We keep getting asked by small robot builders and university labs for a powered joint they can order from our catalogue and bolt into a humanoid's hip, knee or waist. They want the motor and its drive electronics in one unit with a hole through the middle, so the robot's own cables (a 14 mm bundle) can run straight through. Figure on 1,000 a year. I'd like the build cost under 700 euros. We're a turning, milling and gear-cutting shop: we can't grind tooth flanks, and there are two people on assembly.

It needs 40 N m steady when it's bolted to a metal frame that takes the heat away, 140 N m peak for one second in five, and 120 rpm. A typical job is 10 kg on a 0.3 m arm. The leg has to give when the robot stumbles, so the output must be drivable by hand; nobody needs it to hold with the power off. Free play at the output should stay under 20 arcminutes. Keep it inside 110 mm across, 60 mm long and 2 kg, everything included.

The robot's links are already drawn. The fixed one centres on a 93 mm rim and takes ten M4 screws on an 85 mm circle. The moving one centres on a 53 mm step and takes ten M2.5 screws on a 60 mm circle. Supply is 48 V, commands come over CAN, and there are two separate safe-stop lines. One plug in the side, no loose leads. It must know the leg's angle the moment it's switched on. It's for indoor use: dust yes, water no, and no grease on the lab floor.

The designer's answer:

**Torque around a hole**

The arm asks 10 × 9.81 × 0.3 = 29 N m, so the steady 40 N m leaves room for speeding up. The 140 N m peak sizes the teeth, pins and screws; I sized the heat path by the steady torque, which is too little for repeated peaks.

A direct motor can't give 140 N m in this drum. A strain-wave set has less play, but it is harder to drive backwards, and a bought set would eat into the 700 euros. Planetary gears suit our machines. One stage of about 21 : 1 fails on size: with a ring pitch circle of 86.4 mm, the sun would be only 4.3 mm across, and the cables must pass through it. So I use two stages in series. A sun of 30 teeth, planets of 39 and a ring of 108, all module 0.8, give 1 + 108/30 = 4.6 a stage and 21.16 in all. The sun's root circle is 22 mm, which leaves room for a cable tube with a 16 mm bore.

Both stages have the same teeth, so one ring gear serves both and the tooling is shared. At 92 % efficiency, 140 N m needs 7.2 N m from the motor and 40 N m needs 2.1. The motor turns at 2,540 rpm for 120 rpm out.

At the peak the second-stage planet pins carry 140 / (3 × 0.0276) = 1,690 N on average, half of it from each mesh; their uneven spacing puts 1,790 on two of them. These planets are 8 mm wide; the first stage, with less torque, gets 4 mm. I thin each tooth by 0.04 mm. That gives about 10 arcmin at the second stage and 10 / 4.6 = 2 from the first, 12 in all. Twice the thinning would give 24 and miss the target.

Suns and planets are 16MnCr5, hobbed and given a thin case; only bores, seats and faces are ground, since we can't grind flanks. The ring gear is also the outer wall. Its root circle is 88.4 mm, so a 100 mm drum leaves 5.8 mm for teeth backing, screws and plug window, and a separate housing round it would not fit. It is turned and broached from tempered 42CrMo4 tube, then nitrocarburised without a quench, so its holes stay true.

The first carrier has no bearing. It floats with the second sun so that the planets share the load, and the tube's waist leaves the sun 0.25 mm all round.

**A bearing between two screw circles**

The output screws stand on 60 mm and the fixed ring's on 85. A main bearing with a 60 mm bore would have screws through its inner ring; one over 82 mm outside would meet the M3 holes. Two ball bearings would cost length. I choose one crossed roller bearing, 64 × 78 × 6, made to order. If the 10 kg hangs 0.3 m out along the axis, it sees 2 × 29.4 / 0.071 + 98 = 930 N against a static rating of 7.7 kN.

Each of its rings sits on a ground spring-steel shim, chosen so that the clamping shoulder nips it by 0.02 mm.

The same screws decide where the second planets stand. Evenly spaced, two pin holes would come within 0.6 mm of an M2.5 thread. At 80, 194.8 and 325.2 degrees the teeth still mesh and the wall to the nearest thread is 2.9 mm. An overhung pin would need its full 8 mm in the carrier and leave 0.9 mm. So a planet cage holds the far ends, and the 4 mm seats bend at 895 × 1.75 / 6.3 = 250 MPa. Carrier (42CrMo4) and cage (7075) are screwed together and reamed as a pair.

The ring gear's torque goes into the front flange through nine spring pins: 140 / (9 × 0.0475) = 327 N each, against 1.4 kN in single shear. The middle seam carries only the motor's torque, so one 2 mm dowel at 150 N will do.

Front flange and bolt ring are stainless 420, turned from tube, because aluminium would grow away from the bearing as it warms. The output flange is 7075, hard-anodised under its PTFE seal. Three 4 mm dowels back up its screws.

**Motor, heat and length**

The frameless motor's stator is 90 mm across and 12 long, round a 71.2 mm rotor. Its peak asks 7.2 / (2π × 0.0356² × 0.012) = 75 kPa of shear in the air gap. That is demanding, and this motor too is made to order. The rotor hub, 42CrMo4, runs in two 6706 bearings. The rear one sits in a dome inside the magnet ring, which saves length; the front one sits in an aluminium partition that also keeps grease out of the motor. The journal runs at 4 m/s, so I leave a narrow gap there, ahead of the sealed bearing, and add no further lip seal.

Motor housing and rear cover are 6061: steel would weigh nearly three times as much and conduct worse. I expect about 100 W of heat at rated torque and 100 rpm. Most of it leaves by the rear face, where four M2.5 threads draw a link or cooling plate tight.

**One board, no leads**

A ring-shaped drive board lies behind the motor. The stator's pins plug straight into it, and a riser connector leads from it up a way in the wall to the side window. It has CAN and two isolated stop inputs: one removes the gate driver's enable, the other its supply. Two magnetic discs face chips on the board, one on the rotor and one on the cable tube. The tube turns with the output, so the leg's angle is known at switch-on. A laser-cut steel shield lies between windings and board. The robot's cables pass through the tube.

**Putting it together**

The motor is built from the front into its housing: shield, wave washer, rotor, stator, partition. The ring gear is drawn on by six long M2 screws from the rear, and the first stage is meshed. Second stage, main bearing, front flange and output flange are joined on the bench, where each bearing ring can be backed, then go on as one group. Seal, bolt ring, hub and tube follow. Encoder discs, board and cover then go on from the rear, so the board is reached by four cover screws. The friction shim goes on last, once the joint has been measured. When a link is changed the ten output screws come out; four hub screws keep flange and bearing clamped meanwhile.

**Against the brief**

- Peak 140 N m: missed for repeated peaks. Fatigue of teeth and pins isn't shown and must be worked out; the tooth load is 895 / (8 × 0.8) = 140 MPa before form, notch and load factors. The motor's 7.2 N m is to be tested, but its heat is not covered: 42 A for one second in five with 11 A between gives the windings (42² + 4 × 11²) / (5 × 11²) = 3.7 times their steady heat. Motor and heat path must be worked out anew for that cycle, which may cost length and mass.
- Steady 40 N m: not shown. By the bolt ring alone, at 1 K/W, 100 W puts the housing 100 K above the frame; the rear face needs metal too, and the buyer must be asked if the frame reaches it. Then it is to be tested. On a poor frame the thermistor cuts the torque back.
- 120 rpm: to be tested. The motor then induces about 41 V of the 48, so full peak torque is not available at top speed; what is left must be worked out and put to the buyer.
- 10 kg at 0.3 m: 29 N m, within the rated torque, so to be tested with it.
- Driven back by hand: no brake and a low ratio favour it; the effort is to be tested.
- Free play: 12 arcmin from the teeth, about 17 if the flange and ring joints slip onto their dowels. The 3 left are 0.024 mm at the planet pins, which the bearings' clearance may use up: work it out before release, and thin the teeth less if need be. Each joint is measured at the end.
- Size: met as drawn, 100.4 mm across over the small lug on the side and 54.2 long, against 110 and 60. The reworked motor may add 5.8 mm at most; whether the heat of the peaks can be mastered within that is still open.
- Mass: estimated at 1.64 kg as drawn, to be weighed. That leaves 0.36 kg for the rework of motor and heat path.
- Cable bundle: met, 16 mm clear for 14.
- Link faces: 93 and 53 mm, ten M4 on 85 and ten M2.5 on 60 are met; the rims' fits and the M4s' uneven angles must still be matched to the link drawings.
- 48 V, CAN, two stop lines, one plug, no leads, angle at switch-on: provided; function to be tested.
- Dust and grease: felt at the rear, PTFE at the front, O-rings between; to be tested. The rear is not watertight.
- 700 euros: not costed, which must be done before release. Shared teeth, unground flanks and the ring gear as wall serve it; the special motor, the main bearing and the friction shim work against it.
- 1,000 a year with two on assembly: not shown; the hours per joint are to be worked out.

Two hazards stay open. Ten M2.5 screws at 2 kN each hold the moving link to only 10 × 2,000 × 0.15 × 0.03 = 90 N m on bare metal. The customer must use class 12.9 screws and a diamond-coated friction shim, which at 0.4 gives 240. If the shim is forgotten, a leg can slip at the peak and the robot falls, so it leaves our shop glued to the output flange, which adds to the build cost. The glue sits in three drilled dimples, so that the shim lies flat. It must be renewed at each change of link, since its diamonds bite properly only once. The leaflet must say so and our catalogue list the spare, but a customer who neglects it still risks that fall. Dowels in the flange's two 2 mm holes must be worked out as a second hold, and the buyer asked if the links can take them. And the board is meant for 42 A for one second in five with 11 A between, which heats it like a steady 21 A; it would not bear 42 A for long. To protect it, the controller allows more than 11 A for only one second in any five, whatever the robot commands; the board's heat at 21 A has yet to be worked out.

The model that follows still lacks the rework of motor and heat path, and it can't be released until that is in.

design.py (build123d, millimetres) builds the pieces and their assembly, and ends with product, the parts list, where each made piece names the folder of its shop programs. Its other words: bodies: what moves as one, the first standing still; joins: how the copies of a body hold; joints: a tree, each at 0 in the pose drawn; flexible: thin and springy; couples: gears, screws, belts and cables; cables: drawn only; order: each copy with the way it comes from, and how far; show: about six seconds of the product at work; set: formed after fitting; planet: wheels on a carrier; part_of: the larger machine; yearly: how many are made in a year; spec: the ratings, loads, sizes and flows of such a product; drives: what moves each axis; tools: tool points with their payload; tolerances: datums, sizes and fits that matter, by piece. Part 1 of 2:

FILE: design.py
"""Hollow shaft rotary joint actuator: frameless motor, two planetary stages of 4.6 : 1, crossed roller bearing, two encoders and servo drive."""

import math

from build123d import *


# The coaxial pieces have their origin on the axis at the rear face. _Z is a level above that face, _AT an angle about the axis.

# Edges and fits
BREAK = 0.15  # broken edge at a seam
EDGE = 0.2
LEAD = 0.3  # lead-in chamfer
PILOT = 0.03  # play of a spigot, off the shaft
WIDE_PILOT = 0.06  # the same for the motor housing's spigot in the rear cover, which carries no bearing
BOND = 0.04  # play of a bonded seat
PRESS = 0.03  # interference between made pieces
SEAT = 0.008  # interference of a ball bearing's seat, k5 or N7
SLIP = 0.01  # play of a bearing ring that slides on, g5, and of the partition, g6
DOWEL_PLAY = 0.02  # bolt ring and output flange slide onto their stock dowels: the reamer is so much over size
DOWEL_POSITION = 0.02  # the zone in which each of those dowels' holes lies
NIP = 0.02  # a clamping shoulder meets the main bearing so much before its face seats; a shim sets it
END_PLAY = 0.05  # at each thrust washer, set by choosing its thickness
RUN_GAP = 0.3  # between pieces that turn past each other

# Threads and holes
PITCH = {2: 0.4, 2.5: 0.45, 3: 0.5, 4: 0.7}  # ISO metric coarse
CLEARANCE = {2: 2.2, 2.5: 2.7, 3: 3.2}  # ISO 273 fine
LOW_HEAD = {2: (3.8, 1.3), 2.5: (4.5, 1.6), 3: (5.5, 2)}  # diameter, height
CAP_HEAD = {2: (3.8, 2), 3: (5.5, 3)}  # ISO 4762
SUNK_HEAD = {2: (4.5, 1.3)}  # ISO 10642: diameter, key
DRILL_POINT = 118
DRILL_OVERRUN = 0.8  # a drill goes so far past its tap or reamer
REAM_STOCK = 0.1

# Body
BODY_D = 100
REAR_SEAM_Z = 6
MID_SEAM_Z = 29
REBATE_Z = 40.3
FLANGE_EDGE_Z = 40.9
SLOPE_FOOT_Z = 46
SLOPE_TOP_Z = 47.6
FRONT_Z = 51
WALL_PCD = 95  # screws and dowels in the wall

# Marks, grooves and windows in the side
GROOVE_AT, GROOVE_D, GROOVE_DEPTH = -142, 6.35, 1.6  # a round wire groove
GROOVE_FOOT_Z, GROOVE_TOP_Z = 18, 43
NOTCH_AT, NOTCH_D = -52, 4
NOTCH_FOOT_Z, NOTCH_TOP_Z = 38.3, 42
MARK_AT, SHORT_MARK_AT, MARK_DEPTH = -55, -50, 0.2  # scribed match marks
SLOT_AT, SLOT_W, SLOT_H, SLOT_R, SLOT_FLOOR = -45, 9, 4.5, 1.7, 47.3  # pry slot for the rear cover
WINDOW_AT, WINDOW_W, WINDOW_H, WINDOW_R = -34.5, 7.4, 10.6, 0.9
WINDOW_FLOOR = 46.6
LATCH_W, LATCH_H, LATCH_FLOOR = 2.8, 10, 49  # rebate beside the window
CATCH_DEPTH, CATCH_H, CATCH_R, CATCH_FLOOR, CATCH_W = 0.6, 9.6, 3, 47.4, 0.8  # a groove in each side of the window, for the latch hooks of the robot's plug
LUG_AT, LUG_Z, LUG_D, LUG_SINK_D = -148, 19.5, 7, SUNK_HEAD[2][0]
LUG_T, LUG_SEAT, LUG_SEAT_D, LUG_SCREW_L = 1.8, 48.5, 7.2, 5

# Bolt ring
RING_D, RING_BORE = 93, 71.8
RING_SPIGOT_D, RING_BASE_Z, RING_GAP = 90, 46.5, 0.1
RING_PCD = 85
RING_SCREW_AT = [34.5 + 60 * k for k in range(6)]
MOUNT_AT = [a + 21 for a in RING_SCREW_AT] + [a + 45 for k, a in enumerate(RING_SCREW_AT) if k % 3]  # M4, for the robot's link
RING_DOWEL_AT = [a + 45 for a in RING_SCREW_AT[::3]]
RING_CBORE_D = 6
RING_CBORE_H, RING_SCREW_L = 2.1, 6
RING_DOWEL_D, RING_DOWEL_L, RING_DOWEL_IN = 3, 6, 2.7
RING_DOWEL_HOLE = RING_DOWEL_L - RING_DOWEL_IN  # blind in the front flange, so that no dowel drops onto the gears

# Front flange
FLANGE_PILOT_D, FLANGE_LIP_D = 98.6, 74
EDGE_SCREW_AT = [-145, -47, 35, 133]
EDGE_SEAT_Z, EDGE_SCREW_L = 45.4, 6
M2_CBORE_D = 4
EARTH_AT, EARTH_PCD, EARTH_SPOT_D, EARTH_Z = -62.5, 96, 3.2, 46.1  # M2.5 hole in the slope
EARTH_DEPTH = 2.5
FLANGE_PIN_AT = [23 + 40 * k for k in range(9)]  # spring pins, which give to the holes' scatter and share the peak torque at 330 N each
SPRING_PIN_WALL, SPRING_PIN_SLOT, SPRING_PIN_LEAD = 0.4, 0.25, 0.45  # ISO 8752, as driven in
DOWEL_D, DOWEL_L, DOWEL_HOLE = 2, 6, 3.3

# O-rings
CORD, SQUEEZED, GLAND_W = 1, 0.8, 1.3
FACE_ORING_D, FACE_GLAND_W = 89.5, 1.2
CORNER_ORING_D, CORNER_GLAND = 90, 1.4  # a triangular gland, which squeezes 18 %

# Main bearing and its seal
MAIN_BORE, MAIN_D, MAIN_W, MAIN_ROLLER = 64, 78, 6, 3
MAIN_Z = 43.5
MAIN_SHIM_T, MAIN_SHIM_PLAY = 0.3, 0.4  # a shim under each ring, ground in steps of 0.01 and chosen to suit ring and pocket
MAIN_SEAT_Z, MAIN_TOP_Z = MAIN_Z - MAIN_SHIM_T, MAIN_Z + MAIN_W
SEAL_FOOT_D, SEAL_FOOT_BORE, SEAL_FOOT_Z, SEAL_WEB_Z = 73.8, 72.8, 50.1, 49.7
SEAL_STEP_D, SEAL_STEP_Z, SEAL_TOP_Z = 69.4, 50.4, 50.7
SEAL_LIP_W, SEAL_GRIP, SEAL_SQUEEZE = 0.5, 0.3, 0.08  # the lip's bore is undersize, the foot oversize

# Output flange, hub and tube
OUTPUT_D, OUTPUT_Z = 66.6, 51.3
STEP_D, STEP_Z = 53, 52.2
OUTPUT_PCD = 60
OUTPUT_SCREW_AT = [26 + 36 * k for k in range(10)]
M25_CBORE_D = 4.9
OUTPUT_CBORE_H, OUTPUT_SCREW_L = 1.4, 6
OUTPUT_THREAD = 4.6  # blind, so that no screw reaches the planets and no grease comes out
LINK_DOWEL_PCD, LINK_DOWEL_AT = 44, [-148, -13]  # they clock the robot's link
FRICTION_SHIM_BORE, FRICTION_SHIM_D, FRICTION_SHIM_T = 53.2, 66.4, 0.1  # between output flange and link
GLUE_AT, GLUE_DIMPLE_D, GLUE_DIMPLE_H = [44, 152, 296], 2, 0.2  # midway between output screws; the shim's glue sits below the face
HUB_D, HUB_Z = 36, 53.5
HUB_BASE_Z = 50.6
HUB_PCD = 29
HUB_SCREW_AT = [74 + 90 * k for k in range(4)]
HUB_HOLE_AT = [a + half for a in (20, 33, 124) for half in (0, 180)]  # M2, for a cable clamp
HUB_CBORE_H, HUB_SCREW_L, HUB_THREAD = 1.3, 8, 4.2  # into the carrier: they keep flange and main bearing clamped while a link is changed
BORE, COLLAR_D, TOP_Z = 16, 19.4, 54.2
TUBE_D, TUBE_PASS_D, TUBE_END_Z = 18, 18.2, 0.2
TUBE_NOSE_D, TUBE_NOSE_L = 17.2, 1  # it opens the lip of the tube's seal
WAIST_D, WAIST_Z, WAIST_TOP_Z, WAIST_RAMP = 17.6, 28, 42.5, 1  # room for the second sun to float; the tube's O-ring rides over the ramps

# Gears: both stages have the same teeth
MODULE, PRESSURE_ANGLE = 0.8, 20
SUN_TEETH, PLANET_TEETH, PLANETS = 30, 39, 3
RING_TEETH = SUN_TEETH + 2 * PLANET_TEETH
THINNING = 0.04  # off each tooth: half the backlash of a mesh
STAGE_RATIO = 1 + RING_TEETH / SUN_TEETH
PIN_PCD = MODULE * (SUN_TEETH + PLANET_TEETH)
SUN_TIP_D, PLANET_TIP_D, RING_TIP_D = MODULE * (SUN_TEETH + 2), MODULE * (PLANET_TEETH + 2), MODULE * (RING_TEETH - 2)
SPLINE_D, SPLINE_BORE = 24.4, 22.4  # the suns' own teeth, shortened
SHIM_T, PLANET_SHIM_D = 0.2, 14  # DIN 988
SUN_SHIM_BORE, SUN_SHIM_D, SUN_SHIM_T, SUN_SHIM_SEAT_D = 19, 26, 0.5, 26.1  # DIN 988, bonded into a recess of the carrier

# Second stage
GEAR_TOP_Z, CARRIER_TOP_Z, CARRIER_RIM_D = 41.7, 47.8, 68.4
NEEDLE_BEARING_BORE = 8  # shaft diameter, inside the needles
NEEDLE_BEARING_OD = 12  # outside diameter, once pressed in
NEEDLE_BEARING_L = 8  # width
NEEDLE_BEARING_NEEDLE = 1.5  # needle diameter
NEEDLE_BEARING_N = 19  # needles, a full complement
NEEDLE_BEARING_WALL = 0.5  # cup wall
PLANET2_W, PIN2_D = NEEDLE_BEARING_L, NEEDLE_BEARING_BORE
PIN2_END_D, PIN2_END_L, PIN2_FILLET = 4, 3.5, 0.5
PLANET2_Z = GEAR_TOP_Z - SHIM_T - END_PLAY - PLANET2_W
CAGE_FACE_Z = PLANET2_Z - END_PLAY - SHIM_T
CAGE_T, CAGE_D, CAGE_BORE = 1.8, 69, 27
CAGE_Z = CAGE_FACE_Z - CAGE_T
MESH_STEP = 360 / (SUN_TEETH + RING_TEETH)  # a planet meshes with sun and ring at every such angle
PLANET2_AT = [80 + MESH_STEP * n for n in (0, 44, 94)]  # nearly even, and each pin well clear of the ten threads
POST_AT = [PLANET2_AT[0] + 360 / PLANETS * (k - 0.5) for k in range(PLANETS)]
POST_W, POST_SCREW_PCD, POST_DOWEL_PCD = 11, 39, 51
POST_CBORE_H, POST_SCREW_L, POST_THREAD = 3.2, 8, 6.2
POST_DOWEL_D, POST_DOWEL_L, POST_DOWEL_IN = 4, 12, 2

# First stage
PLANET1_W, PLANET1_BORE, PIN1_D, PIN1_COLLAR_D = 4, 13, 5, 7.3  # bearing 695
PIN1_END_D, PIN1_PRESS, PIN1_FLARE = 6.5, 0.02, 0.3  # pressed, then staked into a countersink
PLANET1_Z = 24.8
PLANET1_AT = POST_AT
CARRIER1_Z = PLANET1_Z + PLANET1_W + RUN_GAP
CARRIER1_T, CARRIER1_HUB_D, CARRIER1_EYE_D = 1.9, 38, 13
SUN1_BORE, SUN2_BORE = 18.4, 18.1
SUN1_BOSS_D = 21.4  # the second sun rests on it
SPLINE_Z, ROTOR_TOP_Z = 19, 24.5
SUN1_TEETH_L, SUN1_L = PLANET1_Z + PLANET1_W - SPLINE_Z, CARRIER1_Z - END_PLAY - SPLINE_Z
SUN2_L = PLANET2_Z + PLANET2_W - CARRIER1_Z

# Motor
STATOR_D, STATOR_BORE, STACK, STACK_Z, SLOTS = 90, 72, 12, 8.8, 36
YOKE, TOOTH_W, SHOE, SLOT_MOUTH = 1.8, 3.2, 0.8, 1.4
COIL_D, COIL_BORE, COIL_END = 87.2, 73.6, 2.3
AIR_GAP, MAGNET_T, POLES, MAGNET_BORE, MAGNET_STEP_D = 0.4, 2, 42, 64, 62.8
JOURNAL_D, ROTOR_BEARING_D, SLIM_W = 30, 37, 4  # bearing 6706
REAR_BEARING_Z, FRONT_BEARING_Z = 10.2, 18.1
ROTOR_SHOULDER_D, ROTOR_SHOULDER_H, ROTOR_END_Z, ROTOR_RELIEF_D = 32.2, 0.4, 8.2, 25
DOME_Z = REAR_BEARING_Z + SLIM_W
WEB_Z, WEB_TOP_Z = DOME_Z + ROTOR_SHOULDER_H, FRONT_BEARING_Z - ROTOR_SHOULDER_H
WEB_HOLE_D, WEB_HOLE_PCD, WEB_HOLE_AT = 11, 48, [60 * k for k in range(6)]
TUBE_BEARING_BORE, TUBE_BEARING_D = 20, 27  # bearing 6704
TUBE_SEAL_W, TUBE_SEAL_WALL, TUBE_SEAL_GRIP, TUBE_SEAL_SQUEEZE = 4, 0.9, 0.4, 0.08  # in the rotor's relief; the lip's bore is undersize, the outside oversize
WAVE_D, WAVE_BORE, WAVE_T, WAVES = 36.6, 34.4, 0.25, 6
WAVE_H, WAVE_FREE = 1, 1.5  # fitted and free height

# Motor housing, partition and rear cover
COVER_PILOT_D, GEAR_PILOT_D = 90.6, 91.6
BOARD_SEAT_Z, BULKHEAD_Z, BULKHEAD_TOP_Z = 4.6, 4.9, 5.9
COIL_ROOM_D, DOME_D, BEARING_LIP_D = 88.4, 63.2, 33.8
DISC_ROOM_D, DISC_ROOM_Z = 55.8, 8.5
RELIEF_BORE, RELIEF_D = 65, 87  # keeps the bulkhead off the board
TIE_AT, TIE_L, TIE_CBORE_H, TIE_THREAD = [55 + 60 * k for k in range(6)], 25, 2.1, 5
SEAM_DOWEL_AT, COVER_DOWEL_AT = [25], [-60]  # at each seam the pilot centres and one dowel clocks, so it closes one way only; the cover's stands beside the pry slot
COVER_SCREW_AT, COVER_SCREW_L, COVER_CBORE_H, COVER_THREAD = [10 + 90 * k for k in range(4)], 8, 2.1, 5
COOLER_AT, COOLER_THREAD = [70 + 90 * k for k in range(4)], 5  # M2.5, through the cover: they draw the rear face onto the link's cheek or a cooling plate
WALL_THREAD = 3.2  # under an edge screw
PARTITION_Z, PARTITION_TOP_Z, PARTITION_WEB_Z, BOSS_D = 21.3, 24.5, 23.4, 41
PARTITION_PLAY, PARTITION_BAND = 0.1, 0.03  # the ring gear seats on the middle seam alone, and stays clear of the partition; the lengths of both are held to the band
RING_GEAR_Z = PARTITION_TOP_Z + PARTITION_PLAY
CHANNEL_BORE = 56
GAP_SEAL_D = 30.3  # a narrow gap round the rotor, ahead of the sealed bearing
FLOOR_T, COVER_BORE = 1.2, 18.4
CBORE_WALL = 0.8  # a ledge in the cover's hollow leaves this wall round the counterbores
COVER_LEDGE_D, COVER_LEDGE_Z = WALL_PCD - M2_CBORE_D - 2 * CBORE_WALL, COVER_CBORE_H + CBORE_WALL
FELT_BORE, FELT_D, FELT_T, FELT_SEAT_D, FELT_Z = 17.6, 24, 1.5, 24.1, 0.9  # it keeps dust out along the tube
SHIELD_T, SHIELD_D, SHIELD_BORE, SHIELD_CUT_W = 0.3, 88, 63.6, 14.8

# Encoders
DISC_Z, DISC_T, DISC_BACK_T = 5.9, 1, 0.8
OUTPUT_DISC_D, MOTOR_DISC_BORE, MOTOR_DISC_D = 34, 42, 55
OUTPUT_PAIRS, OUTPUT_POLE, ROTOR_PAIRS, ROTOR_POLE, TRACKS_APART = 32, 1.5, 64, 1.28, 3.6  # master tracks for iC-MU150 and iC-MU; the nonius track lies inside
OUTPUT_TRACK_D, ROTOR_TRACK_D = 2 * OUTPUT_PAIRS * OUTPUT_POLE / math.pi, 2 * ROTOR_PAIRS * ROTOR_POLE / math.pi
SLEEVE_SHOULDER_D, SLEEVE_BACK_D, MOTOR_CARRIER_BORE, MOTOR_CARRIER_COLLAR_D, MOTOR_CARRIER_RECESS_D = 21.8, 30, 31, 33, 40

# Board
BOARD_D, BOARD_BORE, BOARD_T = 88, 19, 1.2
BOARD_Z = BOARD_SEAT_Z - BOARD_T  # the side with the parts faces the rear cover
SUPPLY_AT = WINDOW_AT  # the board's x axis
PHASES_AT = SUPPLY_AT + 90
BOARD_PCD, BOARD_HOLE_AT, BOARD_SCREW_L, BOARD_THREAD = 59.5, [30, 150, 210, 330], 5, 4.6
BOARD_SCREW_AT = [SUPPLY_AT + a for a in BOARD_HOLE_AT]
BAY_W, BAY_END = 8, 13  # shallow bays leave a pad at each of the board's screws
BAYS = [(a + BAY_END, a + (b - a) % 360 - BAY_END) for a, b in zip(BOARD_SCREW_AT, BOARD_SCREW_AT[1:] + BOARD_SCREW_AT[:1])]
FET_ROW_R, FET_H = 21.5, 1
PAD_L, PAD_W, PAD_CORNER, PAD_T = 37, 8, 1, 1.5  # the MOSFETs squeeze it to 1.2

# The stator's pins, which plug into the board as it is fitted; angles from PHASES_AT
MOTOR_PIN_PCD, MOTOR_PIN_Z, PHASE_PIN_AT, SENSOR_PIN_AT = 80.4, 2.4, [-10, 0, 10], [-17.5, 17.5]
PHASE_PIN_D, PHASE_SOCKET_D, SENSOR_PIN_D, SENSOR_SOCKET_D = 3, 4.2, 1, 1.8
SOCKET_Z, SOCKET_L, SOCKET_COLLAR, SOCKET_PLAY, SOCKET_GRIP = 2.2, 4, 0.4, 0.1, 0.06
PLUG_W, LEAD_WINDOW_W = 6.2, 6.4  # the plug clocks the stator in the bulkhead's window
LEAD_WINDOW_SPAN = [PHASES_AT + a for a in SENSOR_PIN_AT]

# Connector in the window: it stands on the board, and reaches up a way in the wall
BLOCK_W, BLOCK_T, BLOCK_CORNER, BLOCK_PLAY = 5, 1.7, 0.5, 0.1
FOOT_R, FOOT_L, FOOT_W, FOOT_T = 35, 9.4, 12, 1.8
WAY_W, WAY_PCD, WAY_SPAN = 2.4, 95.4, (WINDOW_AT - 2.3, WINDOW_AT + 2.3)
NECK_ROOM_W, NECK_ROOM_PCD = 6.4, 91.4  # in the cover's rim
FOOT_ROOM_PCD, FOOT_ROOM_SPAN = 84, (WINDOW_AT - 8, WINDOW_AT + 8)  # in the cover's ledge, as wide as the neck's room
CONTACT_D, CONTACTS, CONTACT_PITCH, CONTACT_Y, CONTACT_Z = 0.7, 6, 1.4, -1.6, 34
CONTACT_L = 0.3  # low enough to pass up the way
WELL_W, WELL_H, WELL_DEPTH, WELL_PITCH, WELL_Y, POWER_CONTACT_T = 2.4, 3.8, 1.4, 4.6, 0.8, 0.5  # the two power contacts lie sunk, out of a finger's reach


# Places

def spaced(pcd, angles, z=0, under=False):
    """Places on a pitch circle; under: on a face that looks to the rear."""
    return [Rot(0, 0, a) * Pos(pcd / 2, 0, z) * Rot(180 * under, 0, 0) for a in angles]


def side(angle, radius, z):
    """A plane that looks outward: x runs round the body, y along the axis."""
    out = Vector(1, 0, 0).rotate(Axis.Z, angle)
    return Plane(out * radius + Vector(0, 0, z), x_dir=out.rotate(Axis.Z, 90), z_dir=out)


def mark_foot(angle):
    return Vector(BODY_D / 2, 0, 0).rotate(Axis.Z, angle)


# Sketches

def corners(outline):
    """The (radius, z) points of an outline of (diameter, z) or (diameter, z, chamfer)."""
    plain, points = [Vector(p[0] / 2, p[1]) for p in outline], []
    for k, p in enumerate(outline):
        here, beside = plain[k], (plain[k - 1], plain[(k + 1) % len(plain)])
        points += [here + (q - here).normalized() * p[2] for q in beside] if len(p) > 2 else [here]
    return [(round(p.X, 4), round(p.Y, 4)) for p in points]


def half_section(outline):
    with BuildSketch(Plane.XZ) as sketch:
        with BuildLine():
            Polyline(corners(outline), close=True)
        make_face()
    return sketch.sketch


def ring_outline(bore, d, z0, z1, inside=None, outside=None):
    i, o = (inside,) if inside else (), (outside,) if outside else ()
    return [(bore, z0, *i), (d, z0, *o), (d, z1, *o), (bore, z1, *i)]


def tooth_flanks(teeth, inner_d, outer_d, thicker, steps=2):
    """For each involute tooth its rising and its falling flank as points; the first tooth lies on +x."""
    alpha = math.radians(PRESSURE_ANGLE)
    base = MODULE * teeth / 2 * math.cos(alpha)
    involute = lambda a: math.tan(a) - a
    half = lambda r: (math.pi / 2 + thicker / MODULE) / teeth + involute(alpha) - involute(math.acos(min(base / r, 1)))
    radii = [(inner_d + (outer_d - inner_d) * k / steps) / 2 for k in range(steps + 1)]
    at = lambda r, a: (r * math.cos(a), r * math.sin(a))
    middles = [2 * math.pi * k / teeth for k in range(teeth)]
    return [([at(r, a - half(r)) for r in radii], [at(r, a + half(r)) for r in radii[::-1]]) for a in middles]


def toothed(teeth, inner_d, outer_d, thicker, z=0):
    flanks = tooth_flanks(teeth, inner_d, outer_d, thicker)
    with BuildSketch(Plane.XY.offset(z)) as sketch:
        with BuildLine():
            for (rise, fall), (following, _) in zip(flanks, flanks[1:] + flanks[:1]):
                ThreePointArc(*rise)
                RadiusArc(rise[-1], fall[0], -outer_d / 2)
                ThreePointArc(*fall)
                Line(fall[-1], following[0])
        make_face()
    return sketch.sketch


RING_SPACES = (RING_TEETH, RING_TIP_D - 2 * EDGE, MODULE * (RING_TEETH + 2.5), THINNING)
SPLINE_SPACES = (SUN_TEETH, SPLINE_BORE, SPLINE_D, -THINNING / 2)


def arc_slot(pcd, span, width, z):
    with BuildSketch(Plane.XY.offset(z)) as sketch:
        with BuildLine(mode=Mode.PRIVATE) as middle:
            CenterArc((0, 0), pcd / 2, span[0], span[1] - span[0])
        SlotArc(middle.wire(), width)
    return sketch.sketch


def side_pocket(plane, width, height, radius):
    """A pocket that stands on the plane's x axis and is open there."""
    with BuildSketch(plane) as sketch:
        Rectangle(width, height, align=(Align.CENTER, Align.MIN))
        fillet(sketch.vertices().group_by(Axis.Y)[-1], radius)
    return sketch.sketch


def mark_vee(angle, toward, z):
    """The section of a scribed line whose point came from the direction toward."""
    with BuildSketch(Plane.XY.offset(z)) as sketch:
        with Locations(Pos(mark_foot(angle)) * Rot(0, 0, toward)):
            Polygon((-MARK_DEPTH, 0), (1 - MARK_DEPTH, -1), (1 - MARK_DEPTH, 1), align=None)
    return sketch.sketch


# Holes, cut at the current locations into the current part

UP = (Align.CENTER, Align.CENTER, Align.MIN)


def point_length(d):
    return d / 2 / math.tan(math.radians(DRILL_POINT / 2))


def cut_hole(profile):
    """profile: (diameter, depth) from the mouth inward."""
    add(revolve(half_section([(0, 0), *((d, -h) for d, h in profile), *([(0, -profile[-1][1])] if profile[-1][0] else [])]), Axis.Z, mode=Mode.PRIVATE), mode=Mode.SUBTRACT)


def mouth_of(d, chamfer):
    return [(d + 2 * chamfer, 0), (d, chamfer)] if chamfer else [(d, 0)]


def through_hole(d, depth, chamfer=0):
    cut_hole([*mouth_of(d, chamfer), (d, depth)])


def blind_hole(d, depth, drill, chamfer=0, flat=False):
    """Tapped or reamed to depth, with the drill's run-out under it."""
    end = depth + DRILL_OVERRUN
    cut_hole([*mouth_of(d, chamfer), (d, depth), (drill, depth), (drill, end), *([] if flat else [(0, end + point_length(drill))])])


def drilled_hole(d, depth, chamfer=0):
    cut_hole([*mouth_of(d, chamfer), (d, depth), (0, depth + point_length(d))])


def tapped_hole(d, depth, chamfer=0, flat=False):
    blind_hole(d, depth, d - PITCH[d], chamfer, flat)


def dowel_hole(d, depth, chamfer=EDGE, flat=False, play=0):
    blind_hole(d + play, depth, d - REAM_STOCK, chamfer, flat)


def counterbored_hole(screw, d, head, depth, chamfer=0):
    cut_hole([*mouth_of(d, chamfer), (d, head), (CLEARANCE[screw], head), (CLEARANCE[screw], depth)])


def flute_centre(d):
    return BODY_D / 2 - GROOVE_DEPTH + d / 2


def flute(angle, d, z0, z1, round_foot=False):
    """An upright round groove in the outside."""
    with Locations(*spaced(2 * flute_centre(d), [angle], z0 + d / 2 * round_foot)):
        Cylinder(d / 2, z1 - z0 - d / 2 * round_foot, align=UP, mode=Mode.SUBTRACT)
        if round_foot:
            Sphere(d / 2, mode=Mode.SUBTRACT)


# Fixed pieces

REAR_COVER = [
    (COVER_BORE, 0, EDGE), (BODY_D, 0, LEAD), (BODY_D, REAR_SEAM_Z, BREAK), (COVER_PILOT_D, REAR_SEAM_Z, LEAD), (COVER_PILOT_D, COVER_LEDGE_Z),
    (COVER_LEDGE_D, COVER_LEDGE_Z), (COVER_LEDGE_D, FLOOR_T), (FELT_SEAT_D, FLOOR_T), (FELT_SEAT_D, FELT_Z), (COVER_BORE, FELT_Z, LEAD),
]


def make_rear_cover():
    """Its seam is closed with heat paste: most of the motor's heat leaves by the rear face."""
    with BuildPart() as cover:
        revolve(half_section(REAR_COVER), Axis.Z)
        with Locations(*spaced(WALL_PCD, COVER_SCREW_AT, 0, under=True)):
            counterbored_hole(2, M2_CBORE_D, COVER_CBORE_H, REAR_SEAM_Z)
        with Locations(*spaced(WALL_PCD, COOLER_AT, REAR_SEAM_Z)):
            through_hole(CLEARANCE[2.5], REAR_SEAM_Z)
        with Locations(*spaced(WALL_PCD, COVER_DOWEL_AT, REAR_SEAM_Z)):
            dowel_hole(DOWEL_D, DOWEL_HOLE)
        extrude(arc_slot(NECK_ROOM_PCD, WAY_SPAN, NECK_ROOM_W, FLOOR_T), REAR_SEAM_Z, dir=(0, 0, 1), mode=Mode.SUBTRACT)
        extrude(arc_slot(FOOT_ROOM_PCD, FOOT_ROOM_SPAN, NECK_ROOM_W, FLOOR_T), REAR_SEAM_Z, dir=(0, 0, 1), mode=Mode.SUBTRACT)
        flute(GROOVE_AT, GROOVE_D, 0, REAR_SEAM_Z)
        for angle in (MARK_AT, SHORT_MARK_AT):
            extrude(mark_vee(angle, MARK_AT, 0), REAR_SEAM_Z, dir=(0, 0, 1), mode=Mode.SUBTRACT)
    return cover.part


MOTOR_HOUSING = [
    (DISC_ROOM_D, BOARD_SEAT_Z), (COVER_PILOT_D - WIDE_PILOT, BOARD_SEAT_Z, LEAD), (COVER_PILOT_D - WIDE_PILOT, REAR_SEAM_Z), (BODY_D, REAR_SEAM_Z, BREAK), (BODY_D, MID_SEAM_Z, BREAK),
    (GEAR_PILOT_D, MID_SEAM_Z, LEAD), (GEAR_PILOT_D, PARTITION_Z), (STATOR_D + BOND, PARTITION_Z, EDGE), (STATOR_D + BOND, STACK_Z),  # partition's and stator's seats
    (COIL_ROOM_D, STACK_Z), (COIL_ROOM_D, BULKHEAD_TOP_Z), (DOME_D, BULKHEAD_TOP_Z), (DOME_D, DOME_Z),  # room for the coils
    (ROTOR_BEARING_D, DOME_Z, LEAD), (ROTOR_BEARING_D, REAR_BEARING_Z - WAVE_H), (BEARING_LIP_D, REAR_BEARING_Z - WAVE_H), (BEARING_LIP_D, DISC_ROOM_Z), (DISC_ROOM_D, DISC_ROOM_Z),
]


def make_motor_housing():
    with BuildPart() as housing:
        revolve(half_section(MOTOR_HOUSING), Axis.Z)
        revolve(half_section(ring_outline(RELIEF_BORE, RELIEF_D, BOARD_SEAT_Z, BULKHEAD_Z)), Axis.Z, mode=Mode.SUBTRACT)
        for span in BAYS:
            extrude(arc_slot(BOARD_PCD, span, BAY_W, BOARD_SEAT_Z), BULKHEAD_Z - BOARD_SEAT_Z, dir=(0, 0, 1), mode=Mode.SUBTRACT)
        extrude(arc_slot(WAY_PCD, WAY_SPAN, WAY_W, REAR_SEAM_Z), MID_SEAM_Z - REAR_SEAM_Z, dir=(0, 0, 1), mode=Mode.SUBTRACT)
        extrude(arc_slot(MOTOR_PIN_PCD, LEAD_WINDOW_SPAN, LEAD_WINDOW_W, BOARD_SEAT_Z), BULKHEAD_TOP_Z - BOARD_SEAT_Z, dir=(0, 0, 1), mode=Mode.SUBTRACT)
        with Locations(*spaced(WALL_PCD, TIE_AT, REAR_SEAM_Z, under=True)):
            counterbored_hole(2, M2_CBORE_D, TIE_CBORE_H, MID_SEAM_Z - REAR_SEAM_Z)
        with Locations(*spaced(WALL_PCD, COVER_SCREW_AT, REAR_SEAM_Z, under=True)):
            tapped_hole(2, COVER_THREAD)
        with Locations(*spaced(WALL_PCD, COOLER_AT, REAR_SEAM_Z, under=True)):
            tapped_hole(2.5, COOLER_THREAD)
        with Locations(*spaced(BOARD_PCD, BOARD_SCREW_AT, BOARD_SEAT_Z, under=True)):
            tapped_hole(2, BOARD_THREAD, EDGE)
        with Locations(*spaced(WALL_PCD, COVER_DOWEL_AT, REAR_SEAM_Z, under=True)):
            dowel_hole(DOWEL_D, DOWEL_HOLE, 0)
        with Locations(*spaced(WALL_PCD, SEAM_DOWEL_AT, MID_SEAM_Z)):
            dowel_hole(DOWEL_D, DOWEL_HOLE)
        flute(GROOVE_AT, GROOVE_D, GROOVE_FOOT_Z, MID_SEAM_Z, round_foot=True)
        extrude(side_pocket(side(SLOT_AT, SLOT_FLOOR, REAR_SEAM_Z), SLOT_W, SLOT_H, SLOT_R), BODY_D / 2 - SLOT_FLOOR, mode=Mode.SUBTRACT)
        extrude(mark_vee(MARK_AT, SLOT_AT, REAR_SEAM_Z), MID_SEAM_Z - REAR_SEAM_Z, dir=(0, 0, 1), mode=Mode.SUBTRACT)
        with Locations(side(LUG_AT, LUG_SEAT, LUG_Z)):
            Cylinder(LUG_SEAT_D / 2, BODY_D / 2 - LUG_SEAT + EDGE, align=UP, mode=Mode.SUBTRACT)
            through_hole(2, LUG_SEAT - STATOR_D / 2 + LEAD)
    return housing.part


PARTITION_D, PARTITION_CHAMFER, FRONT_BEARING_TOP_Z = GEAR_PILOT_D - SLIP, CORNER_GLAND - PARTITION_PLAY, FRONT_BEARING_Z + SLIM_W
PARTITION = [
    (ROTOR_BEARING_D, FRONT_BEARING_Z, LEAD), (BOSS_D, FRONT_BEARING_Z, EDGE), (BOSS_D, PARTITION_Z), (PARTITION_D, PARTITION_Z, EDGE), (PARTITION_D, PARTITION_TOP_Z, PARTITION_CHAMFER),
    (GAP_SEAL_D, PARTITION_TOP_Z), (GAP_SEAL_D, FRONT_BEARING_TOP_Z + RUN_GAP, LEAD), (BEARING_LIP_D, FRONT_BEARING_TOP_Z + RUN_GAP), (BEARING_LIP_D, FRONT_BEARING_TOP_Z), (ROTOR_BEARING_D, FRONT_BEARING_TOP_Z),
]


def make_partition():
    """Its pilot centres the front rotor bearing. The O-ring in its big chamfer presses it onto its ledge, and bears on housing and ring gear too: it closes both the motor and the middle seam."""
    with BuildPart() as partition:
        revolve(half_section(PARTITION), Axis.Z)
        revolve(half_section(ring_outline(CHANNEL_BORE, COIL_ROOM_D, PARTITION_Z, PARTITION_WEB_Z)), Axis.Z, mode=Mode.SUBTRACT)  # room for the coils
    return partition.part


RING_GEAR = [
    (RING_TIP_D, RING_GEAR_Z, EDGE), (GEAR_PILOT_D - PILOT, RING_GEAR_Z, BREAK), (GEAR_PILOT_D - PILOT, MID_SEAM_Z), (BODY_D, MID_SEAM_Z, BREAK),
    (BODY_D, REBATE_Z, BREAK), (FLANGE_PILOT_D - PILOT, REBATE_Z), (FLANGE_PILOT_D - PILOT, GEAR_TOP_Z, EDGE), (RING_TIP_D, GEAR_TOP_Z, LEAD),
]


def make_ring_gear():
    with BuildPart() as gear:
        revolve(half_section(RING_GEAR), Axis.Z)
        with Locations(*spaced(WALL_PCD, TIE_AT, MID_SEAM_Z, under=True)):
            tapped_hole(2, TIE_THREAD)
        with Locations(*spaced(WALL_PCD, SEAM_DOWEL_AT, MID_SEAM_Z, under=True)):
            dowel_hole(DOWEL_D, DOWEL_HOLE, 0)
        with Locations(*spaced(WALL_PCD, EDGE_SCREW_AT, GEAR_TOP_Z)):
            tapped_hole(2, WALL_THREAD, EDGE)
        with Locations(*spaced(WALL_PCD, FLANGE_PIN_AT, GEAR_TOP_Z)):
            drilled_hole(DOWEL_D, DOWEL_L / 2, EDGE)
        flute(GROOVE_AT, GROOVE_D, MID_SEAM_Z, GEAR_TOP_Z)
        flute(NOTCH_AT, NOTCH_D, NOTCH_FOOT_Z, GEAR_TOP_Z, round_foot=True)
        extrude(side_pocket(side(WINDOW_AT, WINDOW_FLOOR, MID_SEAM_Z), WINDOW_W, WINDOW_H, WINDOW_R), BODY_D / 2 - WINDOW_FLOOR, mode=Mode.SUBTRACT)
        extrude(side_pocket(side(WINDOW_AT, CATCH_FLOOR, MID_SEAM_Z), WINDOW_W + 2 * CATCH_DEPTH, CATCH_H, CATCH_R), CATCH_W, mode=Mode.SUBTRACT)
        latch = side(WINDOW_AT, LATCH_FLOOR, MID_SEAM_Z)
        extrude(side_pocket(latch.shift_origin(latch.origin - latch.x_dir * WINDOW_W / 2), 2 * LATCH_W, LATCH_H, WINDOW_R), BODY_D / 2 - LATCH_FLOOR, mode=Mode.SUBTRACT)
        extrude(mark_vee(MARK_AT, WINDOW_AT, MID_SEAM_Z), REBATE_Z - MID_SEAM_Z, dir=(0, 0, 1), mode=Mode.SUBTRACT)
        extrude(toothed(*RING_SPACES, RING_GEAR_Z), GEAR_TOP_Z - RING_GEAR_Z, dir=(0, 0, 1), mode=Mode.SUBTRACT)
    return gear.part


MAIN_SEAT_D, MAIN_GLAND_D = MAIN_D + SLIP, MAIN_D + 2 * SQUEEZED
FRONT_FLANGE = [
    (FLANGE_LIP_D, GEAR_TOP_Z), (FLANGE_PILOT_D, GEAR_TOP_Z), (FLANGE_PILOT_D, FLANGE_EDGE_Z, BREAK), (BODY_D, FLANGE_EDGE_Z, BREAK), (BODY_D, SLOPE_FOOT_Z), (RING_D, SLOPE_TOP_Z),
    (RING_SPIGOT_D + 2 * RING_GAP, SLOPE_TOP_Z, EDGE), (RING_SPIGOT_D + 2 * RING_GAP, RING_BASE_Z), (MAIN_GLAND_D, RING_BASE_Z, EDGE), (MAIN_GLAND_D, RING_BASE_Z - GLAND_W),
    (MAIN_SEAT_D, RING_BASE_Z - GLAND_W, EDGE), (MAIN_SEAT_D, MAIN_SEAT_Z), (FLANGE_LIP_D, MAIN_SEAT_Z),
]
FACE_GLAND = (FACE_ORING_D + CORD - FACE_GLAND_W, FACE_ORING_D + CORD + FACE_GLAND_W)


def make_front_flange():
    with BuildPart() as flange:
        revolve(half_section(FRONT_FLANGE), Axis.Z)
        revolve(half_section(ring_outline(*FACE_GLAND, GEAR_TOP_Z, GEAR_TOP_Z + SQUEEZED)), Axis.Z, mode=Mode.SUBTRACT)  # O-ring
        with Locations(*spaced(RING_PCD, RING_SCREW_AT, RING_BASE_Z)):
            through_hole(3, RING_BASE_Z - GEAR_TOP_Z, EDGE)
        with Locations(*spaced(RING_PCD, RING_DOWEL_AT, RING_BASE_Z)):
            dowel_hole(RING_DOWEL_D, RING_DOWEL_HOLE, flat=True)
        with Locations(*spaced(WALL_PCD, EDGE_SCREW_AT, SLOPE_TOP_Z)):
            counterbored_hole(2, M2_CBORE_D, SLOPE_TOP_Z - EDGE_SEAT_Z, SLOPE_TOP_Z - GEAR_TOP_Z)
        with Locations(*spaced(WALL_PCD, FLANGE_PIN_AT, GEAR_TOP_Z, under=True)):
            drilled_hole(DOWEL_D, DOWEL_HOLE, BREAK)
        with Locations(*spaced(EARTH_PCD, [EARTH_AT], EARTH_Z)):
            Cylinder(EARTH_SPOT_D / 2, SLOPE_TOP_Z - EARTH_Z, align=UP, mode=Mode.SUBTRACT)
            tapped_hole(2.5, EARTH_DEPTH)
        flute(GROOVE_AT, GROOVE_D, FLANGE_EDGE_Z, GROOVE_TOP_Z)
        flute(NOTCH_AT, GROOVE_D, FLANGE_EDGE_Z, NOTCH_TOP_Z)  # with the groove's cutter
    return flange.part


BOLT_RING = [
    (MAIN_SEAT_D, RING_BASE_Z, LEAD), (RING_SPIGOT_D, RING_BASE_Z, EDGE), (RING_SPIGOT_D, SLOPE_TOP_Z + RING_GAP), (RING_D, SLOPE_TOP_Z + RING_GAP, BREAK), (RING_D, FRONT_Z, EDGE),
    (RING_BORE, FRONT_Z, LEAD), (RING_BORE, SEAL_FOOT_Z), (SEAL_FOOT_D, SEAL_FOOT_Z), (SEAL_FOOT_D, MAIN_TOP_Z - NIP), (MAIN_SEAT_D, MAIN_TOP_Z - NIP),
]


def make_bolt_ring():
    with BuildPart() as ring:
        revolve(half_section(BOLT_RING), Axis.Z)
        with Locations(*spaced(RING_PCD, RING_SCREW_AT, FRONT_Z)):
            counterbored_hole(3, RING_CBORE_D, RING_CBORE_H, FRONT_Z - RING_BASE_Z, LEAD)
        with Locations(*spaced(RING_PCD, MOUNT_AT, FRONT_Z)):
            through_hole(4, FRONT_Z - RING_BASE_Z, EDGE)
        with Locations(*spaced(RING_PCD, RING_DOWEL_AT, RING_BASE_Z, under=True)):
            dowel_hole(RING_DOWEL_D, RING_DOWEL_IN + LEAD, flat=True, play=DOWEL_PLAY)
    return ring.part


OUTPUT_SEAL = [
    (SEAL_FOOT_BORE, MAIN_TOP_Z), (SEAL_FOOT_D - BOND, MAIN_TOP_Z), (SEAL_FOOT_D - BOND, SEAL_FOOT_Z + SEAL_SQUEEZE), (RING_BORE - EDGE, SEAL_FOOT_Z + SEAL_SQUEEZE), (RING_BORE - EDGE, SEAL_STEP_Z),
    (SEAL_STEP_D + 2 * LEAD, SEAL_STEP_Z), (SEAL_STEP_D, SEAL_TOP_Z), (OUTPUT_D - SEAL_GRIP, SEAL_TOP_Z), (OUTPUT_D - SEAL_GRIP, SEAL_TOP_Z - SEAL_LIP_W), (SEAL_STEP_D, SEAL_WEB_Z), (SEAL_FOOT_BORE, SEAL_WEB_Z),
]


def make_output_seal():
    with BuildPart() as seal:
        revolve(half_section(OUTPUT_SEAL), Axis.Z)
    return seal.part


def make_outer_shim():
    return flat_ring(FLANGE_LIP_D, MAIN_D - MAIN_SHIM_PLAY, MAIN_SHIM_T)


def make_inner_shim():
    return flat_ring(MAIN_BORE + MAIN_SHIM_PLAY, CARRIER_RIM_D, MAIN_SHIM_T)


LUG_SINK_H = (LUG_SINK_D - CLEARANCE[2]) / 2
LUG = [(CLEARANCE[2], 0), (LUG_D, 0, EDGE), (LUG_D, LUG_T, EDGE), (CLEARANCE[2], LUG_T, LUG_SINK_H)]


def make_lug():
    """It overhangs the foot of the groove."""
    with BuildPart() as lug:
        revolve(half_section(LUG), Axis.Z)
    return lug.part


def make_shield():
    with BuildPart() as shield:
        with BuildSketch():
            Circle(SHIELD_D / 2)
            Circle(SHIELD_BORE / 2, mode=Mode.SUBTRACT)
            add(arc_slot(SHIELD_D, SENSOR_PIN_AT, SHIELD_CUT_W, 0), mode=Mode.SUBTRACT)  # the stator's plug passes here
        extrude(amount=SHIELD_T)
    return shield.part


def make_thermal_pad():
    with BuildPart() as pad:
        with BuildSketch():
            RectangleRounded(PAD_W, PAD_L, PAD_CORNER)
        extrude(amount=PAD_T)
    return pad.part


def make_drive_board():
    """It is fitted face down, so the holes for the motor's sockets lie at -y."""
    with BuildPart() as board:
        with BuildSketch():
            Circle(BOARD_D / 2)
            Circle(BOARD_BORE / 2, mode=Mode.SUBTRACT)
            for angles, socket_d in ((PHASE_PIN_AT, PHASE_SOCKET_D), (SENSOR_PIN_AT, SENSOR_SOCKET_D)):
                with Locations(*spaced(MOTOR_PIN_PCD, [SUPPLY_AT - PHASES_AT - a for a in angles])):
                    Circle((socket_d + SOCKET_PLAY) / 2, mode=Mode.SUBTRACT)
            with Locations(*spaced(BOARD_PCD, BOARD_HOLE_AT)):
                Circle(CLEARANCE[2] / 2, mode=Mode.SUBTRACT)
        extrude(amount=BOARD_T)
    return board.part


# Output pieces

TUBE_GLAND_D = TUBE_D - BOND + 2 * SQUEEZED
OUTPUT_FLANGE = [
    (TUBE_GLAND_D, CARRIER_TOP_Z), (MAIN_BORE - PILOT, CARRIER_TOP_Z, LEAD), (MAIN_BORE - PILOT, MAIN_TOP_Z - NIP), (OUTPUT_D, MAIN_TOP_Z - NIP, EDGE), (OUTPUT_D, OUTPUT_Z, EDGE),
    (STEP_D, OUTPUT_Z), (STEP_D, STEP_Z, LEAD), (HUB_D, STEP_Z, LEAD), (HUB_D, HUB_BASE_Z), (TUBE_PASS_D, HUB_BASE_Z, LEAD), (TUBE_PASS_D, CARRIER_TOP_Z + GLAND_W), (TUBE_GLAND_D, CARRIER_TOP_Z + GLAND_W),
]


def make_output_flange():
    with BuildPart() as flange:
        revolve(half_section(OUTPUT_FLANGE), Axis.Z)
        with Locations(*spaced(OUTPUT_PCD, OUTPUT_SCREW_AT, OUTPUT_Z)):
            counterbored_hole(2.5, M25_CBORE_D, OUTPUT_CBORE_H, OUTPUT_Z - CARRIER_TOP_Z, BREAK)
        with Locations(*spaced(OUTPUT_PCD, GLUE_AT, OUTPUT_Z)):
            drilled_hole(GLUE_DIMPLE_D, GLUE_DIMPLE_H)
        with Locations(*spaced(LINK_DOWEL_PCD, LINK_DOWEL_AT, STEP_Z)):
            through_hole(DOWEL_D, STEP_Z - CARRIER_TOP_Z, BREAK)
        with Locations(*spaced(HUB_PCD, HUB_SCREW_AT, HUB_BASE_Z)):
            through_hole(CLEARANCE[2], HUB_BASE_Z - CARRIER_TOP_Z, BREAK)
        with Locations(*spaced(POST_DOWEL_PCD, POST_AT, CARRIER_TOP_Z, under=True)):
            dowel_hole(POST_DOWEL_D, POST_DOWEL_IN + RING_GAP, flat=True, play=DOWEL_PLAY)
    return flange.part


HUB = [(TUBE_D, HUB_BASE_Z, EDGE), (HUB_D - PILOT, HUB_BASE_Z, LEAD), (HUB_D - PILOT, HUB_Z, EDGE), (TUBE_D, HUB_Z, LEAD)]


def make_hub():
    with BuildPart() as hub:
        revolve(half_section(HUB), Axis.Z)
        with Locations(*spaced(HUB_PCD, HUB_SCREW_AT, HUB_Z)):
            counterbored_hole(2, M2_CBORE_D, HUB_CBORE_H, HUB_Z - HUB_BASE_Z, BREAK)
        with Locations(*spaced(HUB_PCD, HUB_HOLE_AT, HUB_Z)):
            through_hole(2, HUB_Z - HUB_BASE_Z, BREAK)
    return hub.part


TUBE_WAIST = [(TUBE_D - BOND, WAIST_Z - WAIST_RAMP), (WAIST_D, WAIST_Z), (WAIST_D, WAIST_TOP_Z), (TUBE_D - BOND, WAIST_TOP_Z + WAIST_RAMP)]
CABLE_TUBE = [
    (BORE, TUBE_END_Z, LEAD), (TUBE_NOSE_D, TUBE_END_Z), (TUBE_D - BOND, TUBE_END_Z + TUBE_NOSE_L), *TUBE_WAIST,
    (TUBE_D - BOND, HUB_Z), (COLLAR_D, HUB_Z), (COLLAR_D, TOP_Z, EDGE), (BORE, TOP_Z, LEAD),
]


def make_cable_tube():
    with BuildPart() as tube:
        revolve(half_section(CABLE_TUBE), Axis.Z)
    return tube.part


SUN_SHIM_SEAT_Z = GEAR_TOP_Z - SHIM_T + SUN_SHIM_T
OUTPUT_CARRIER = [
    (TUBE_PASS_D, SUN_SHIM_SEAT_Z, EDGE), (SUN_SHIM_SEAT_D, SUN_SHIM_SEAT_Z), (SUN_SHIM_SEAT_D, GEAR_TOP_Z), (CARRIER_RIM_D, GEAR_TOP_Z, BREAK), (CARRIER_RIM_D, MAIN_SEAT_Z),
    (MAIN_BORE - SLIP, MAIN_SEAT_Z), (MAIN_BORE - SLIP, CARRIER_TOP_Z, LEAD), (TUBE_PASS_D, CARRIER_TOP_Z, EDGE),
]
CARRIER_T = CARRIER_TOP_Z - GEAR_TOP_Z

def make_output_carrier():
    with BuildPart() as carrier:
        revolve(half_section(OUTPUT_CARRIER), Axis.Z)
        with Locations(*spaced(OUTPUT_PCD, OUTPUT_SCREW_AT, CARRIER_TOP_Z)):
            tapped_hole(2.5, OUTPUT_THREAD, BREAK, flat=True)
        with Locations(*spaced(HUB_PCD, HUB_SCREW_AT, CARRIER_TOP_Z)):
            tapped_hole(2, HUB_THREAD, BREAK, flat=True)
        with Locations(*spaced(POST_SCREW_PCD, POST_AT, CARRIER_TOP_Z)):
            counterbored_hole(3, RING_CBORE_D, POST_CBORE_H, CARRIER_T)
        with Locations(*spaced(POST_DOWEL_PCD, POST_AT, CARRIER_TOP_Z)):
            through_hole(POST_DOWEL_D, CARRIER_T, EDGE)
        with Locations(*spaced(PIN_PCD, PLANET2_AT, GEAR_TOP_Z, under=True)):
            through_hole(PIN2_END_D, CARRIER_T, PIN2_FILLET)
    return carrier.part


CAGE_BLANK = ring_outline(CAGE_BORE, CAGE_D, CAGE_Z, GEAR_TOP_Z)
POST_DOWEL_Z = CARRIER_TOP_Z + POST_DOWEL_IN - POST_DOWEL_L


def make_planet_cage():
    with BuildPart() as cage:
        revolve(half_section(ring_outline(CAGE_BORE, CAGE_D, CAGE_Z, CAGE_FACE_Z)), Axis.Z)
        with BuildSketch(Plane.XY.offset(CAGE_FACE_Z)):
            with Locations(*spaced((POST_SCREW_PCD + POST_DOWEL_PCD) / 2, POST_AT)):
                SlotCenterToCenter((POST_DOWEL_PCD - POST_SCREW_PCD) / 2, POST_W)
        extrude(amount=GEAR_TOP_Z - CAGE_FACE_Z)
        with Locations(*spaced(POST_SCREW_PCD, POST_AT, GEAR_TOP_Z)):
            tapped_hole(3, POST_THREAD, EDGE)
        with Locations(*spaced(POST_DOWEL_PCD, POST_AT, GEAR_TOP_Z)):
            dowel_hole(POST_DOWEL_D, GEAR_TOP_Z - POST_DOWEL_Z + LEAD)
        with Locations(*spaced(PIN_PCD, PLANET2_AT, CAGE_FACE_Z)):
            through_hole(PIN2_END_D, CAGE_T, PIN2_FILLET)
    return cage.part


PIN2_L = GEAR_TOP_Z - CAGE_FACE_Z
PIN2_SEAT_D, PIN2_TAIL_D = PIN2_END_D + PRESS / 2, PIN2_END_D - BOND / 2  # pressed into the carrier; bonded in the cage, which the dowels locate
SECOND_PIN = [
    (0, -CAGE_T), (PIN2_TAIL_D, -CAGE_T, EDGE), (PIN2_TAIL_D, 0), (PIN2_D, 0, LEAD), (PIN2_D, PIN2_L, LEAD), (PIN2_SEAT_D, PIN2_L), (PIN2_SEAT_D, PIN2_L + PIN2_END_L, LEAD), (0, PIN2_L + PIN2_END_L),
]


def make_second_pin():
    with BuildPart() as pin:
        revolve(half_section(SECOND_PIN), Axis.Z)
        seat_edges = pin.edges().filter_by(GeomType.CIRCLE).filter_by(lambda edge: math.isclose(2 * edge.radius, PIN2_END_D, abs_tol=BOND))
        fillet(seat_edges.sort_by(Axis.Z)[1:3], PIN2_FILLET)
    return pin.part


DISC_BACK_Z = DISC_Z + DISC_T
SLEEVE_D = TUBE_BEARING_BORE - SLIP
OUTPUT_DISC_SLEEVE = [
    (TUBE_D, DISC_Z, EDGE), (TUBE_BEARING_BORE - BOND, DISC_Z, EDGE), (TUBE_BEARING_BORE - BOND, DISC_BACK_Z), (SLEEVE_BACK_D, DISC_BACK_Z), (SLEEVE_BACK_D, DISC_BACK_Z + DISC_BACK_T),
    (SLEEVE_SHOULDER_D, DISC_BACK_Z + DISC_BACK_T), (SLEEVE_SHOULDER_D, ROTOR_END_Z), (SLEEVE_D, ROTOR_END_Z), (SLEEVE_D, ROTOR_END_Z + SLIM_W, LEAD), (TUBE_D, ROTOR_END_Z + SLIM_W, LEAD),
]


def make_output_disc_sleeve():
    with BuildPart() as sleeve:
        revolve(half_section(OUTPUT_DISC_SLEEVE), Axis.Z)
    return sleeve.part


# Gears and first stage

def sun_outline(bore, spline_d, spline, length):
    """From the bore's rear edge to the front edge of the teeth."""
    return [(bore, 0, EDGE), (spline_d, 0, LEAD), (spline_d, spline), (SUN_TIP_D, spline), (SUN_TIP_D, length, LEAD)]


SPLINE1_D, SPLINE2_D = SPLINE_D - BOND / 2, SPLINE_D + PRESS  # a press fit would swell the rotor's bearing seat
FIRST_SUN = [*sun_outline(SUN1_BORE, SPLINE1_D, ROTOR_TOP_Z - SPLINE_Z, SUN1_TEETH_L), (SUN1_BOSS_D, SUN1_TEETH_L), (SUN1_BOSS_D, SUN1_L), (SUN1_BORE, SUN1_L, LEAD)]
SECOND_SUN = [*sun_outline(SUN2_BORE, SPLINE2_D, CARRIER1_T, SUN2_L), (SUN2_BORE, SUN2_L, LEAD)]
PLANET1_SEAT_D, PLANET2_SEAT_D = PLANET1_BORE - SEAT, NEEDLE_BEARING_OD - PRESS
FIRST_PLANET = ring_outline(PLANET1_SEAT_D, PLANET_TIP_D, 0, PLANET1_W, EDGE, LEAD)
SECOND_PLANET = ring_outline(PLANET2_SEAT_D, PLANET_TIP_D, 0, PLANET2_W, LEAD, LEAD)


def hobbed(blank, teeth):
    with BuildPart() as gear:
        revolve(half_section(blank), Axis.Z)
        extrude(toothed(teeth, MODULE * (teeth - 2.5), MODULE * (teeth + 2.25), -THINNING), max(p[1] for p in blank), dir=(0, 0, 1), mode=Mode.INTERSECT)
    return gear.part


def make_first_sun():
    return hobbed(FIRST_SUN, SUN_TEETH)


def make_second_sun():
    return hobbed(SECOND_SUN, SUN_TEETH)


def make_first_planet():
    return hobbed(FIRST_PLANET, PLANET_TEETH)


def make_second_planet():
    return hobbed(SECOND_PLANET, PLANET_TEETH)


ARM_AT = [360 / PLANETS * k for k in range(PLANETS)]


def make_first_carrier():
    with BuildPart() as carrier:
        with BuildSketch() as plate:
            Circle(CARRIER1_HUB_D / 2)
            with Locations(*spaced(PIN_PCD / 2, ARM_AT)):
                SlotCenterToCenter(PIN_PCD / 2, CARRIER1_EYE_D)
            fillet([v for v in plate.vertices() if abs(math.hypot(v.X, v.Y) - CARRIER1_HUB_D / 2) < EDGE and abs(v.Y) > EDGE], CARRIER1_EYE_D / 2)
        extrude(amount=CARRIER1_T)
        with Locations(*spaced(PIN_PCD, ARM_AT, 0, under=True)):
            cut_hole([*mouth_of(PIN1_END_D, BREAK), (PIN1_END_D, CARRIER1_T - PIN1_FLARE), (PIN1_END_D + 2 * PIN1_FLARE, CARRIER1_T)])
        extrude(toothed(*SPLINE_SPACES), CARRIER1_T, dir=(0, 0, 1), mode=Mode.SUBTRACT)
    return carrier.part


PIN1_NECK_Z = PLANET1_W + RUN_GAP
PIN1_L, PIN1_SEAT_D = PIN1_NECK_Z + CARRIER1_T, PIN1_END_D + PIN1_PRESS
FIRST_PIN = [
    (0, 0), (PIN1_D + SEAT, 0, LEAD), (PIN1_D + SEAT, PLANET1_W), (PIN1_COLLAR_D, PLANET1_W), (PIN1_COLLAR_D, PIN1_NECK_Z),
    (PIN1_SEAT_D, PIN1_NECK_Z), (PIN1_SEAT_D, PIN1_L - PIN1_FLARE), (PIN1_SEAT_D + 2 * PIN1_FLARE, PIN1_L), (0, PIN1_L),
]


def make_first_pin():
    with BuildPart() as pin:
        revolve(half_section(FIRST_PIN), Axis.Z)
    return pin.part


# Rotor

SHAFT_D, TUBE_SEAT_D = JOURNAL_D + SEAT, TUBE_BEARING_D - SEAT
ROTOR_HUB = [
    (TUBE_SEAT_D, ROTOR_END_Z, LEAD), (SHAFT_D, ROTOR_END_Z, LEAD), (SHAFT_D, DOME_Z), (ROTOR_SHOULDER_D, DOME_Z), (ROTOR_SHOULDER_D, WEB_Z), (MAGNET_BORE - BOND, WEB_Z, EDGE),
    (MAGNET_BORE - BOND, WEB_TOP_Z, LEAD), (ROTOR_SHOULDER_D, WEB_TOP_Z), (ROTOR_SHOULDER_D, FRONT_BEARING_Z), (SHAFT_D, FRONT_BEARING_Z), (SHAFT_D, ROTOR_TOP_Z, LEAD),
    (SPLINE_BORE - EDGE, ROTOR_TOP_Z, LEAD), (SPLINE_BORE - EDGE, SPLINE_Z), (ROTOR_RELIEF_D, SPLINE_Z), (ROTOR_RELIEF_D, ROTOR_END_Z + SLIM_W, EDGE), (TUBE_SEAT_D, ROTOR_END_Z + SLIM_W),
]


def make_rotor_hub():
    with BuildPart() as hub:
        revolve(half_section(ROTOR_HUB), Axis.Z)
        with Locations(*spaced(WEB_HOLE_PCD, WEB_HOLE_AT, WEB_TOP_Z)):
            through_hole(WEB_HOLE_D, WEB_TOP_Z - WEB_Z)
        extrude(toothed(*SPLINE_SPACES, SPLINE_Z), ROTOR_TOP_Z - SPLINE_Z, dir=(0, 0, 1), mode=Mode.SUBTRACT)
    return hub.part


MOTOR_CARRIER_RECESS_Z, MOTOR_CARRIER_BACK_Z = DISC_BACK_Z + RUN_GAP, DISC_ROOM_Z - ROTOR_SHOULDER_H  # the output's disc turns in the recess
MOTOR_DISC_CARRIER = [
    (MOTOR_CARRIER_BORE, MOTOR_CARRIER_RECESS_Z), (MOTOR_CARRIER_RECESS_D, MOTOR_CARRIER_RECESS_Z), (MOTOR_CARRIER_RECESS_D, DISC_Z), (MOTOR_DISC_BORE - BOND, DISC_Z, EDGE), (MOTOR_DISC_BORE - BOND, DISC_BACK_Z),
    (MOTOR_DISC_D, DISC_BACK_Z), (MOTOR_DISC_D, MOTOR_CARRIER_BACK_Z), (MOTOR_CARRIER_COLLAR_D, MOTOR_CARRIER_BACK_Z), (MOTOR_CARRIER_COLLAR_D, REAR_BEARING_Z, LEAD),
    (SHAFT_D + BOND, REAR_BEARING_Z, LEAD), (SHAFT_D + BOND, ROTOR_END_Z), (MOTOR_CARRIER_BORE, ROTOR_END_Z),
]


def make_motor_disc_carrier():
    """Of steel, so that it grows with the journal that it is bonded on."""
    with BuildPart() as carrier:
        revolve(half_section(MOTOR_DISC_CARRIER), Axis.Z)
    return carrier.part
